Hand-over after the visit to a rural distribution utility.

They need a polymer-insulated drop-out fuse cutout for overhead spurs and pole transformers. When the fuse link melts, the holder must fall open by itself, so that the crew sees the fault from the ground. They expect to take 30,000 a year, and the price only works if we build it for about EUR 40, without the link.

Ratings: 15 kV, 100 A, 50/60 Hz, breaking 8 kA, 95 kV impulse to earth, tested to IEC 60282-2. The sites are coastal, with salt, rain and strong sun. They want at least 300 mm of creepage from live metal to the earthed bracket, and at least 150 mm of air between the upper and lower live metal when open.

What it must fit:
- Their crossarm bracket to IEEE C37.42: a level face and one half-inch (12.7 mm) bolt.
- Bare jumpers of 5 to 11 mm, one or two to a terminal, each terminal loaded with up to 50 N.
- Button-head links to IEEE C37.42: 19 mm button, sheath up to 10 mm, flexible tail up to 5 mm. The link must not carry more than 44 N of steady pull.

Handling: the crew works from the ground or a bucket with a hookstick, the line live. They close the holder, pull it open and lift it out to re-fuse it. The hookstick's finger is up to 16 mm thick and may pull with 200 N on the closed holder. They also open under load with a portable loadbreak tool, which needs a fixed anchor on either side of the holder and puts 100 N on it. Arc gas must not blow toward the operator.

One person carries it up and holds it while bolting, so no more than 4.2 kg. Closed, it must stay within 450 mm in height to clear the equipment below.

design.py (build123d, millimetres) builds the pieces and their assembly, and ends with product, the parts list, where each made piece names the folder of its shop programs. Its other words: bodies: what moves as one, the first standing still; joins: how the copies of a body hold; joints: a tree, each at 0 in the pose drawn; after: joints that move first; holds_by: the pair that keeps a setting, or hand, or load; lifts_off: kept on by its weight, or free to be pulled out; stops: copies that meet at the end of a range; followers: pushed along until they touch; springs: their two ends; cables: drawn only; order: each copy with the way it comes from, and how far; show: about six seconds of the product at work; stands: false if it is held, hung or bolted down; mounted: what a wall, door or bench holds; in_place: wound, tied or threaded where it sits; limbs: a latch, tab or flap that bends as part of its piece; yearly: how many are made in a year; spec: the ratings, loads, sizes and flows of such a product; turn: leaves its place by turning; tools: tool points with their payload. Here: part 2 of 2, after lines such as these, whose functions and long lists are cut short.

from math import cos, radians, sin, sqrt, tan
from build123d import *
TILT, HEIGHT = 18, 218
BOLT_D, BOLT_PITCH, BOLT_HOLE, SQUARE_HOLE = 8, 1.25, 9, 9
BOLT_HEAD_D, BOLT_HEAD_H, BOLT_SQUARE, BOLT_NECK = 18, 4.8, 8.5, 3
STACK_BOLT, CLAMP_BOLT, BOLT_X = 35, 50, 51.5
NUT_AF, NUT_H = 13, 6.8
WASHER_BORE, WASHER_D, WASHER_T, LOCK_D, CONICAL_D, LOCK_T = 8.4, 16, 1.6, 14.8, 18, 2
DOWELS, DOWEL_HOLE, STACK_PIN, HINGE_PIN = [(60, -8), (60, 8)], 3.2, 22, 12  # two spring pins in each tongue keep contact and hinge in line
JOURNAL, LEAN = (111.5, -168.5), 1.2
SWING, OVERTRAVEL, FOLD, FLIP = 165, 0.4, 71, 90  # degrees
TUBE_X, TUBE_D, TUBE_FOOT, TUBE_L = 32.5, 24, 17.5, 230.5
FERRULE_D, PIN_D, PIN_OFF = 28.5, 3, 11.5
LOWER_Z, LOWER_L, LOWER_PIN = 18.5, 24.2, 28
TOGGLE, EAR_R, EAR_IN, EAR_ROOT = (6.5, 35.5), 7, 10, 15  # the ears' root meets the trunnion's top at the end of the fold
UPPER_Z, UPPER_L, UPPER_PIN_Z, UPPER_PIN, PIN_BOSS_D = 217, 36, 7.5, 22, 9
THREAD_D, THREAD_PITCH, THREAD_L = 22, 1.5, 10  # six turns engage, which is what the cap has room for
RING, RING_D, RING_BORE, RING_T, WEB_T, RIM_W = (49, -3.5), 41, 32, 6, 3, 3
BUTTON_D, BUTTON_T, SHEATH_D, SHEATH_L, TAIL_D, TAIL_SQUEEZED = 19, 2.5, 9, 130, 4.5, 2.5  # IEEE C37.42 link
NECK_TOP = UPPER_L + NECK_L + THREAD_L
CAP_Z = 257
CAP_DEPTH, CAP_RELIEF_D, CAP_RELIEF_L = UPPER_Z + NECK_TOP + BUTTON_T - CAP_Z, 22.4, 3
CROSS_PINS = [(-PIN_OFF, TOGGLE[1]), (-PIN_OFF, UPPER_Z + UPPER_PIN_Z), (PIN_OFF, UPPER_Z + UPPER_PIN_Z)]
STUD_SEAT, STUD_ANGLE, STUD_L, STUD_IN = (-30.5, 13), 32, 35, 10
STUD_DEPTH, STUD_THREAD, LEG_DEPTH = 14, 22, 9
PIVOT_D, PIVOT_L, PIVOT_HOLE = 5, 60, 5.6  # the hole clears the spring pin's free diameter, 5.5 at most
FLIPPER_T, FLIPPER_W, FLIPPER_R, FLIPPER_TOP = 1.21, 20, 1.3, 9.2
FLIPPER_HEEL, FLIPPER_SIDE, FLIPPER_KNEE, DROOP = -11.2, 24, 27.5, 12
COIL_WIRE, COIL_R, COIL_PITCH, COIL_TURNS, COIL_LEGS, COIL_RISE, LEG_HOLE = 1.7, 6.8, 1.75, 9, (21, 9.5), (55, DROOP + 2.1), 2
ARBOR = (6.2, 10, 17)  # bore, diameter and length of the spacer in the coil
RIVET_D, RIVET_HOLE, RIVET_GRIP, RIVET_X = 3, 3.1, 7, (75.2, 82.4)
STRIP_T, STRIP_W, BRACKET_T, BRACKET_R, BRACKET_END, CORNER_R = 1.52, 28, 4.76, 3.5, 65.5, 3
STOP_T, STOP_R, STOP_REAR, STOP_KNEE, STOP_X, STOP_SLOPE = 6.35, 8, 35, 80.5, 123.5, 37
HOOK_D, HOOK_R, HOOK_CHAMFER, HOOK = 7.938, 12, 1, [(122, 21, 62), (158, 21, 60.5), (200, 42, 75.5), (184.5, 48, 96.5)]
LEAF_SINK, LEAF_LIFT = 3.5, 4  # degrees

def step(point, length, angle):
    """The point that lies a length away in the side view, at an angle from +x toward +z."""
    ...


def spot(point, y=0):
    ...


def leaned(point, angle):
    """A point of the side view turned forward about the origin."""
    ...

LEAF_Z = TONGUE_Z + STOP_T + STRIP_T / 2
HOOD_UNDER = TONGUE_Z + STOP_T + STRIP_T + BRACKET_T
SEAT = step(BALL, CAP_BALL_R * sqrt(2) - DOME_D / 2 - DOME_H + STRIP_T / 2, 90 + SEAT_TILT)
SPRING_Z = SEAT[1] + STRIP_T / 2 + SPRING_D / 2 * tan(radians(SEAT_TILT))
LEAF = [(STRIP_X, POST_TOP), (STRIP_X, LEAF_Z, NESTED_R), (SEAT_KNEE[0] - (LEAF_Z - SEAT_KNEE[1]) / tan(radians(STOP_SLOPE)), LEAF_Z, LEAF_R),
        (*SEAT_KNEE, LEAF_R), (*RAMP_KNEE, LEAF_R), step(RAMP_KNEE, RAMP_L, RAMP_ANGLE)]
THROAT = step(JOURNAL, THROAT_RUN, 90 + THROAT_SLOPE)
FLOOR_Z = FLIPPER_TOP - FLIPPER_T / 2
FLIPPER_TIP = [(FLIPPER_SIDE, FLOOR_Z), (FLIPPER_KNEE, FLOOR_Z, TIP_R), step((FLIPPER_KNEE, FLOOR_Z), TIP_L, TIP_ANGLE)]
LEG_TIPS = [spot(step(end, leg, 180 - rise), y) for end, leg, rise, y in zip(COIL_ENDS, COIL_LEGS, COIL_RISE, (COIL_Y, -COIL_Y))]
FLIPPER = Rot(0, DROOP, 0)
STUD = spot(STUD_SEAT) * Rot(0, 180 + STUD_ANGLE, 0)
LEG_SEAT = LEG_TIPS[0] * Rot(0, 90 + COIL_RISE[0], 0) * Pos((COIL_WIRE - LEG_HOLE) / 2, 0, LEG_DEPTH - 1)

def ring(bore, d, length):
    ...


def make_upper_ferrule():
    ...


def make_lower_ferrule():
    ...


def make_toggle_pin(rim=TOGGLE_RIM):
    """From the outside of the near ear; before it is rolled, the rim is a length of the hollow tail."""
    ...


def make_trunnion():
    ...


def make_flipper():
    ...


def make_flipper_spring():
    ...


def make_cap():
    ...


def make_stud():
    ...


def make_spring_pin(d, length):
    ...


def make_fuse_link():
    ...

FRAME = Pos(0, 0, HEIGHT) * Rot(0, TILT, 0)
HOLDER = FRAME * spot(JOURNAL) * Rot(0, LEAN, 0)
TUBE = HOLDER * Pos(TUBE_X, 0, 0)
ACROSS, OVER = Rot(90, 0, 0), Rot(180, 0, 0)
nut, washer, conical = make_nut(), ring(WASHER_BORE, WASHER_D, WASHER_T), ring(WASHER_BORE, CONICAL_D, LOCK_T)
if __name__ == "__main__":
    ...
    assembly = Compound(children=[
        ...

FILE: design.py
        TUBE * Pos(0, 0, UPPER_Z) * make_upper_ferrule(),  # Upper ferrule-1
        HOLDER * make_lower_ferrule(),  # Lower ferrule-1
        TUBE * spot(CROSS_PINS[0], LOWER_PIN / 2) * ACROSS * make_spring_pin(PIN_D, LOWER_PIN),  # Lower pin-1
        *[TUBE * spot(pin, UPPER_PIN / 2) * ACROSS * make_spring_pin(PIN_D, UPPER_PIN) for pin in CROSS_PINS[1:]],  # Upper pin
        TUBE * Pos(0, 0, UPPER_Z + NECK_TOP) * make_fuse_link(),  # Fuse link-1
        TUBE * Pos(0, 0, CAP_Z) * make_cap(),  # Cap-1
        HOLDER * make_trunnion(),  # Trunnion-1
        HOLDER * spot(TOGGLE, -LOWER_PIN / 2) * Rot(-90, 0, 0) * make_toggle_pin(),  # Toggle pin-1
        HOLDER * FLIPPER * make_flipper(),  # Flipper-1
        HOLDER * make_flipper_spring(),  # Flipper spring-1
        HOLDER * Pos(0, ARBOR[2] / 2, 0) * ACROSS * ring(*ARBOR),  # Spacer-1
        HOLDER * Pos(0, PIVOT_L / 2, 0) * ACROSS * make_spring_pin(PIVOT_D, PIVOT_L),  # Flipper pin-1
        HOLDER * STUD * Pos(0, 0, STUD_L - STUD_IN) * make_stud(),  # Stud-1
        HOLDER * STUD * ring(WASHER_BORE, WASHER_BORE + 2 * TAIL_D, TAIL_SQUEEZED),  # Tail turn-1
        HOLDER * STUD * Pos(0, 0, TAIL_SQUEEZED) * conical,  # Conical washer-3
        HOLDER * STUD * Pos(0, 0, TAIL_SQUEEZED + LOCK_T) * nut,  # Stud nut-1
    ])


def at(place, x=0, y=0, z=0):
    return list((place * Pos(x, y, z)).position)


def way(place, x=0, y=0, z=0):
    return list(Vector(at(place, x, y, z)) - place.position)


def put(copies, direction, travel):
    return {"put": copies.split(", "), "from": direction, "travel": travel}


def thread(male, d, pitch, start, end):
    return [{"male": male, "d": d, "pitch": pitch, "from": start, "to": end}]


MADE = {
    "Core rod": ("pultruded GRP", "#c9cfa8 plastic"),
    "End fitting": ("structural steel S355", "zinc steel"),
    "Centre fitting": ("structural steel S355", "zinc steel"),
    "Housing": ("silicone HTV", "#3e474b plastic"),
    "Stop bracket": ("structural steel S355", "zinc steel"),
    "Hook rod": ("structural steel S355", "zinc steel"),
    "Contact leaf": ("copper CuCr1Zr", "silver"),  # the coil spring, not the leaf, gives the contact force
    "Upper bracket": ("steel DC01", "zinc steel"),
    "Hood": ("steel DC01", "zinc steel"),
    "Contact spring": ("stainless steel 304", "stainless steel"),
    "Hinge": ("brass CC754S", "brass"),
    "Lower contact": ("copper CuCr1Zr", "silver"),  # cold-rolled and aged, like the leaf
    "Backup spring": ("stainless spring steel 301", "stainless steel"),
    "Strap": ("copper ETP", "copper"),
    "Lower bracket": ("steel DC01", "zinc steel"),
    "Connector body": ("brass CC754S", "tin"),
    "Connector keeper": ("brass CC754S", "tin"),
    "Fuse tube": ("insulation winding", "#7d8584 paint"),  # glass roving in epoxy
    "Liner": ("insulation winding", "#8a5a44 plastic"),  # polyester yarn in melamine-filled epoxy, whose gas quenches the arc
    "Upper ferrule": ("brass CC754S", "brass"),
    "Lower ferrule": ("brass CC754S", "brass"),
    "Cap": ("copper ETP", "silver"),
    "Trunnion": ("phosphor bronze", "silver"),
    "Toggle pin": ("stainless steel 304", "stainless steel"),
    "Flipper": ("stainless steel 304", "stainless steel"),
    "Flipper spring": ("stainless spring steel 301", "stainless steel"),
}
pieces = {name: {"folder": name.lower().replace(" ", "_"), "material": material, "finish": finish} for name, (material, finish) in MADE.items()}
pieces["Upper ferrule"]["threads"] = thread(True, THREAD_D, THREAD_PITCH, [0, 0, NECK_TOP], [0, 0, NECK_TOP - THREAD_L])
pieces["Trunnion"]["threads"] = thread(False, BOLT_D, BOLT_PITCH, at(STUD), at(STUD, z=-STUD_IN))
pieces["Cap"]["threads"] = thread(False, THREAD_D, THREAD_PITCH, [0, 0, 0], [0, 0, CAP_DEPTH - CAP_RELIEF_L])
pieces["Toggle pin"]["set"] = True
for name, length in (("Stack bolt", STACK_BOLT), ("Connector bolt", CLAMP_BOLT)):
    pieces[name] = {"bought": f"carriage bolt (cup head, square neck) ISO 8678 M8x{length}, class 8.8, fully threaded, hot-dip galvanised", "finish": "zinc steel", "material": "steel",
                    "threads": thread(True, BOLT_D, BOLT_PITCH, [0, 0, -BOLT_NECK - 2 * BOLT_PITCH], [0, 0, -length])}
pieces |= {
    "Nut": {"bought": "hexagon nut ISO 4032 M8, class 8, hot-dip galvanised and tapped oversize 6AZ to ISO 10684", "finish": "zinc steel", "material": "steel",
            "threads": thread(False, BOLT_D, BOLT_PITCH, [0, 0, 0], [0, 0, NUT_H])},
    "Washer": {"bought": "ISO7089 M8", "finish": "stainless steel"},
    "Conical washer": {"bought": "conical spring washer DIN 6796 M8", "finish": "stainless steel"},  # pressed flat
    "Lock washer": {"bought": "spring lock washer DIN 127 M8", "finish": "stainless steel"},
    "Contact rivet": {"bought": f"RIVET {RIVET_D}x{RIVET_GRIP}", "finish": "copper", "material": "copper"},
    **{name: {"bought": f"spring pin ISO 8748 {PIN_D}x{length}", "finish": "stainless steel"}
       for name, length in (("Lower pin", LOWER_PIN), ("Upper pin", UPPER_PIN), ("Stack pin", STACK_PIN), ("Hinge pin", HINGE_PIN))},
    "Flipper pin": {"bought": f"spring pin ISO 8748 {PIVOT_D}x{PIVOT_L}", "finish": "stainless steel"},
    "Spacer": {"bought": f"plain round spacer {ARBOR[1]} x {ARBOR[0]} x {ARBOR[2]}", "finish": "brass", "material": "brass"},
    "Stud": {"bought": f"double-ended stud DIN 939 M8x{STUD_L - STUD_IN}, A2", "finish": "stainless steel", "material": "stainless steel",
             "threads": thread(True, BOLT_D, BOLT_PITCH, [0, 0, 0], [0, 0, -STUD_THREAD]) + thread(True, BOLT_D, BOLT_PITCH, [0, 0, -STUD_L], [0, 0, STUD_IN - STUD_L])},
    "Stud nut": {"bought": "ISO4032 M8", "finish": "brass", "material": "brass"},
    "Fuse link": {"bought": "button-head expulsion fuse link 15 kV 100 A type K, with its tail", "finish": "tin", "material": "copper", "grams": 45},
    "Tail turn": {"bought": f"stranded copper cord {TAIL_D} mm, the end of the link's tail", "finish": "tin", "material": "copper"},
}

ABOVE, BELOW, AHEAD, BEHIND, NEAR, Y = way(FRAME, z=1), way(FRAME, z=-1), way(FRAME, x=1), way(FRAME, x=-1), [0, -1, 0], [0, 1, 0]
TUBE_UP, TUBE_DOWN, STUD_OUT = way(TUBE, z=1), way(TUBE, z=-1), way(HOLDER * STUD, z=1)

TAIL = [("holder", (TUBE_X, UPPER_Z + NECK_TOP - SHEATH_L), 270), ("holder", (TUBE_X + 1, LOWER_Z + 5), 272), ("flipper", leaned(FLIPPER_TIP[-1], DROOP), 275),
        ("flipper", leaned((FLIPPER_KNEE, FLOOR_Z - (FLIPPER_T + TAIL_D) / 2), DROOP), 205), ("trunnion", (0, -COIL_R - (COIL_WIRE + TAIL_D) / 2 - 1), 180),
        ("trunnion", step(step(STUD_SEAT, BOLT_D, -STUD_ANGLE), TAIL_D / 2, 270 - STUD_ANGLE), 180 - STUD_ANGLE)]

product = {
    "name": "Polymer drop-out fuse cutout, 15 kV 100 A",
    "yearly": 30000,
    "stands": False,
    "mounted": ["Centre fitting-1"],
    "pieces": pieces,
    "bodies": {
        "frame": [],
        "trunnion": ["Trunnion-1", "Flipper pin-1", "Flipper spring-1", "Spacer-1", "Stud-1", "Tail turn-1", "Conical washer-3", "Stud nut-1"],
        "holder": ["Fuse tube-1", "Liner-1", "Upper ferrule-1", "Lower ferrule-1", "Lower pin-1", "Upper pin-1", "Upper pin-2", "Toggle pin-1", "Fuse link-1", "Cap-1"],
        "flipper": ["Flipper-1"],
    },
    "joins": [
        *[[fitting, "Core rod-1", "crimp"] for fitting in ("End fitting-1", "End fitting-2", "Centre fitting-1")],  # set to length and in one plane in a jig; drawn before the dies close
        *[["Housing-1", insert, "overmould"] for insert in ("Core rod-1", "End fitting-1", "End fitting-2", "Centre fitting-1")],
        ["Hook rod-1", "Stop bracket-1", "weld"],  # MAG, before galvanising
        ["Liner-1", "Fuse tube-1", "glue"],  # the shell is wound wet over the liner and cured on it
        ["Stud-1", "Trunnion-1", "glue"],  # screwed home against its thread's run-out, with locking compound
        ["Fuse tube-1", "Upper ferrule-1", "glue"], ["Fuse tube-1", "Lower ferrule-1", "glue"],  # epoxy, cured in a jig; the pins' holes are then drilled through both
        *[[f"{pin}-{n}", fitting, "press"] for pin, fitting in (("Stack pin", "End fitting-1"), ("Hinge pin", "End fitting-2")) for n in (1, 2)],
        ["Upper pin-1", "Upper ferrule-1", "press"], ["Upper pin-2", "Upper ferrule-1", "press"],
        ["Lower pin-1", "Lower ferrule-1", "press"], ["Flipper pin-1", "Trunnion-1", "press"], ["Toggle pin-1", "Lower ferrule-1", "stake"],
    ],
    "joints": [
        {"name": "swing", "type": "hinge", "on": "frame", "moves": "trunnion", "at": at(HOLDER), "axis": Y, "range": [-OVERTRAVEL, SWING],
         "lifts_off": True, "holds_by": ["leaf", "Cap-1"]},  # the recoil lugs shut the closed holder in; it lifts out once it is open
        # The link's tail holds the flipper, and the flipper latches the toggle; the trunnion turns forward as the toggle folds
        {"name": "toggle", "type": "hinge", "on": "trunnion", "moves": "holder", "at": at(HOLDER * spot(TOGGLE)), "axis": Y, "range": [-FOLD, 0],
         "after": {"flip": FLIP, "swing": FOLD}, "holds_by": "load"},
        {"name": "flip", "type": "hinge", "on": "trunnion", "moves": "flipper", "at": at(HOLDER), "axis": Y, "range": [0, FLIP]},
    ],
    "limbs": [{"name": "leaf", "of": "Contact leaf-1", "box": [[STOP_KNEE, -STRIP_W, SEAT[1] - 10], [LEAF[-1][0] + 5, STRIP_W, HOOD_UNDER]],
               "at": at(FRAME, STOP_KNEE, 0, LEAF_Z), "axis": NEAR, "range": [-LEAF_SINK, LEAF_LIFT]}],
    "followers": [{"joint": "leaf", "between": ["leaf", "Cap-1"], "toward": -1}],
    "stops": [
        {"joint": "swing", "at": -OVERTRAVEL, "between": ["Upper ferrule-1", "Hook rod-1"]},
        {"joint": "swing", "at": SWING, "between": ["Trunnion-1", "Hinge-1"]},
        {"joint": "leaf", "at": -LEAF_SINK, "between": ["leaf", "Stop bracket-1"]},
        {"joint": "toggle", "at": 0, "between": ["Lower ferrule-1", "Trunnion-1"]},
        *[{"joint": "flip", "at": end, "between": ["Flipper-1", "Trunnion-1"]} for end in (0, FLIP)],
    ],
    "springs": [
        {"copy": "Contact spring-1", "from": ["frame", at(FRAME, SEAT[0], 0, HOOD_UNDER)], "to": ["leaf", at(FRAME, SEAT[0], 0, SPRING_Z)]},
        {"copy": "Flipper spring-1", "from": ["trunnion", at(HOLDER * LEG_TIPS[0])], "to": ["flipper", at(HOLDER * LEG_TIPS[1])]},
    ],
    "cables": [{"d": TAIL_D, "finish": "tin", "through": [
        [body, at(HOLDER * spot(point)), way(HOLDER * Rot(0, -heading, 0), x=1)] for body, point, heading in TAIL]}],
    "order": [
        {"put": ["Core rod-1"]},
        put("Centre fitting-1", ABOVE, 150), put("End fitting-1", ABOVE, 30), put("End fitting-2", BELOW, 30),
        {"put": ["Housing-1"], "in_place": "poured"},  # injected and cured round the crimped core
        {"group": "hooks", "steps": [{"put": ["Stop bracket-1"]}, put("Hook rod-1", BELOW, 40)]},
        put("Stack bolt-1", BELOW, 36), put("@hooks", ABOVE, 110), put("Contact leaf-1", ABOVE, 60), put("Upper bracket-1", ABOVE, 60),
        put("Contact spring-1", ABOVE, 40), put("Hood-1", ABOVE, 60), put("Conical washer-1", ABOVE, 20), put("Nut-1", ABOVE, 20),
        put("Stack pin-1, Stack pin-2", ABOVE, 30),
        {"group": "hinge", "steps": [
            {"put": ["Hinge-1"]}, *[{"put": [f"{name}-1", f"{name}-2"], "path": [way(FRAME, z=-3), way(FRAME, -2, 0, -70)]} for name in ("Lower contact", "Backup spring")],
            put("Contact rivet-1, Contact rivet-2, Contact rivet-3, Contact rivet-4", ABOVE, 20)]},
        {"group": "terminal", "steps": [{"put": ["Lower bracket-1"]}, put("Strap-1", BEHIND, 45), put("Connector bolt-2", AHEAD, 90)]},
        put("Stack bolt-2", ABOVE, 36), put("@hinge", BELOW, 50), put("Hinge pin-1, Hinge pin-2", BELOW, 30), put("@terminal", BELOW, 60),
        {"put": ["Conical washer-2"], "path": [way(FRAME, z=-18), [0, -50, 0]]}, {"put": ["Nut-2"], "path": [way(FRAME, z=-16), [0, -50, 0]]},
        put("Connector bolt-1", AHEAD, 55), put("Connector body-1, Connector body-2", BEHIND, 50),
        put("Connector keeper-1, Connector keeper-2", BEHIND, 50), put("Washer-1, Washer-2", BEHIND, 35),
        put("Lock washer-1, Lock washer-2", BEHIND, 35), put("Nut-3, Nut-4", BEHIND, 35),
        {"group": "coil", "steps": [{"put": ["Flipper spring-1"]}, put("Spacer-1", NEAR, 25)]},
        {"group": "trunnion", "steps": [{"put": ["Trunnion-1"]}, put("Stud-1", STUD_OUT, 20)]},
        {"group": "holder", "steps": [
            {"put": ["Liner-1"]}, {"put": ["Fuse tube-1"], "in_place": "wound"}, put("Upper ferrule-1", TUBE_UP, 60), put("Lower ferrule-1", TUBE_DOWN, 45),
            put("Lower pin-1, Upper pin-1, Upper pin-2", NEAR, 35), put("@trunnion", way(HOLDER, x=-1), 50), put("Toggle pin-1", Y, 40),
            put("Flipper-1", TUBE_DOWN, 40), put("@coil", way(HOLDER * LEG_SEAT, z=1), 40), put("Flipper pin-1", NEAR, 70),
            put("Fuse link-1", TUBE_UP, 140), put("Cap-1", TUBE_UP, 20), {"put": ["Tail turn-1"], "in_place": "wound"},
            put("Conical washer-3", STUD_OUT, 30), put("Stud nut-1", STUD_OUT, 30)]},
        {"put": ["@holder"], "turn": {"at": at(HOLDER), "axis": Y, "angle": 140},
         "path": [way(FRAME, THROAT[0] - JOURNAL[0], 0, THROAT[1] - JOURNAL[1]), *[way(FRAME, x, 0, z) for x, z in ((0, 4), (4, 7), (1, 14), (5, 6), (120, 0))]]},
    ],
    "show": [
        {"move": {"flip": FLIP}, "seconds": 0.7},  # the link melts; the flipper pulls its tail out and frees the toggle
        {"move": {"swing": 64.5, "toggle": -FOLD}, "seconds": 1.2, "steady": True},  # the toggle folds and the cap sinks out of the dome
        {"move": {"swing": SWING, "toggle": 0}, "seconds": 1, "steady": True},  # the holder drops out
        {"move": {"flip": 0}, "seconds": 1.2},  # a new link
        {"move": {"swing": 0}, "seconds": 2},
    ],
    "spec": {
        "volts": 15000, "amps": 100, "hz": 50, "ka": 8, "bil_kv": 95, "watts_lost": 12, "cooling": "AN", "ip": 0, "grams": 3850,
        "mates": [["Stud-1", "stud M8", at(HOLDER * STUD), STUD_OUT], ["Centre fitting-1", "crossarm bracket IEEE C37.42"],
                  ["Upper ferrule-1", "button-head link IEEE C37.42"], *[[f"Connector body-{n}", "bare conductor 5 to 11"] for n in (1, 2)]],
        # The holder is swung open off load and lifted out of the hinge by the trunnion's eye with a hookstick, with the line live
        "swap": {"pull": ABOVE, "grip": "Trunnion-1", "release": "swing", "live": True, "tools": True},
        "loads": [*[{"on": "Upper ferrule-1", "newtons": 200, "way": pull, "at": at(TUBE * spot(step(RING, RING_BORE / 2, angle)), z=UPPER_Z)}
                    for pull, angle in ((AHEAD, 0), ([0, 0, -1], TILT - 90))],  # hookstick
                  {"on": "Hook rod-1", "newtons": 100, "way": [0, 0, -1], "at": at(FRAME, *HOOK[2])}],  # loadbreak tool
    },
}
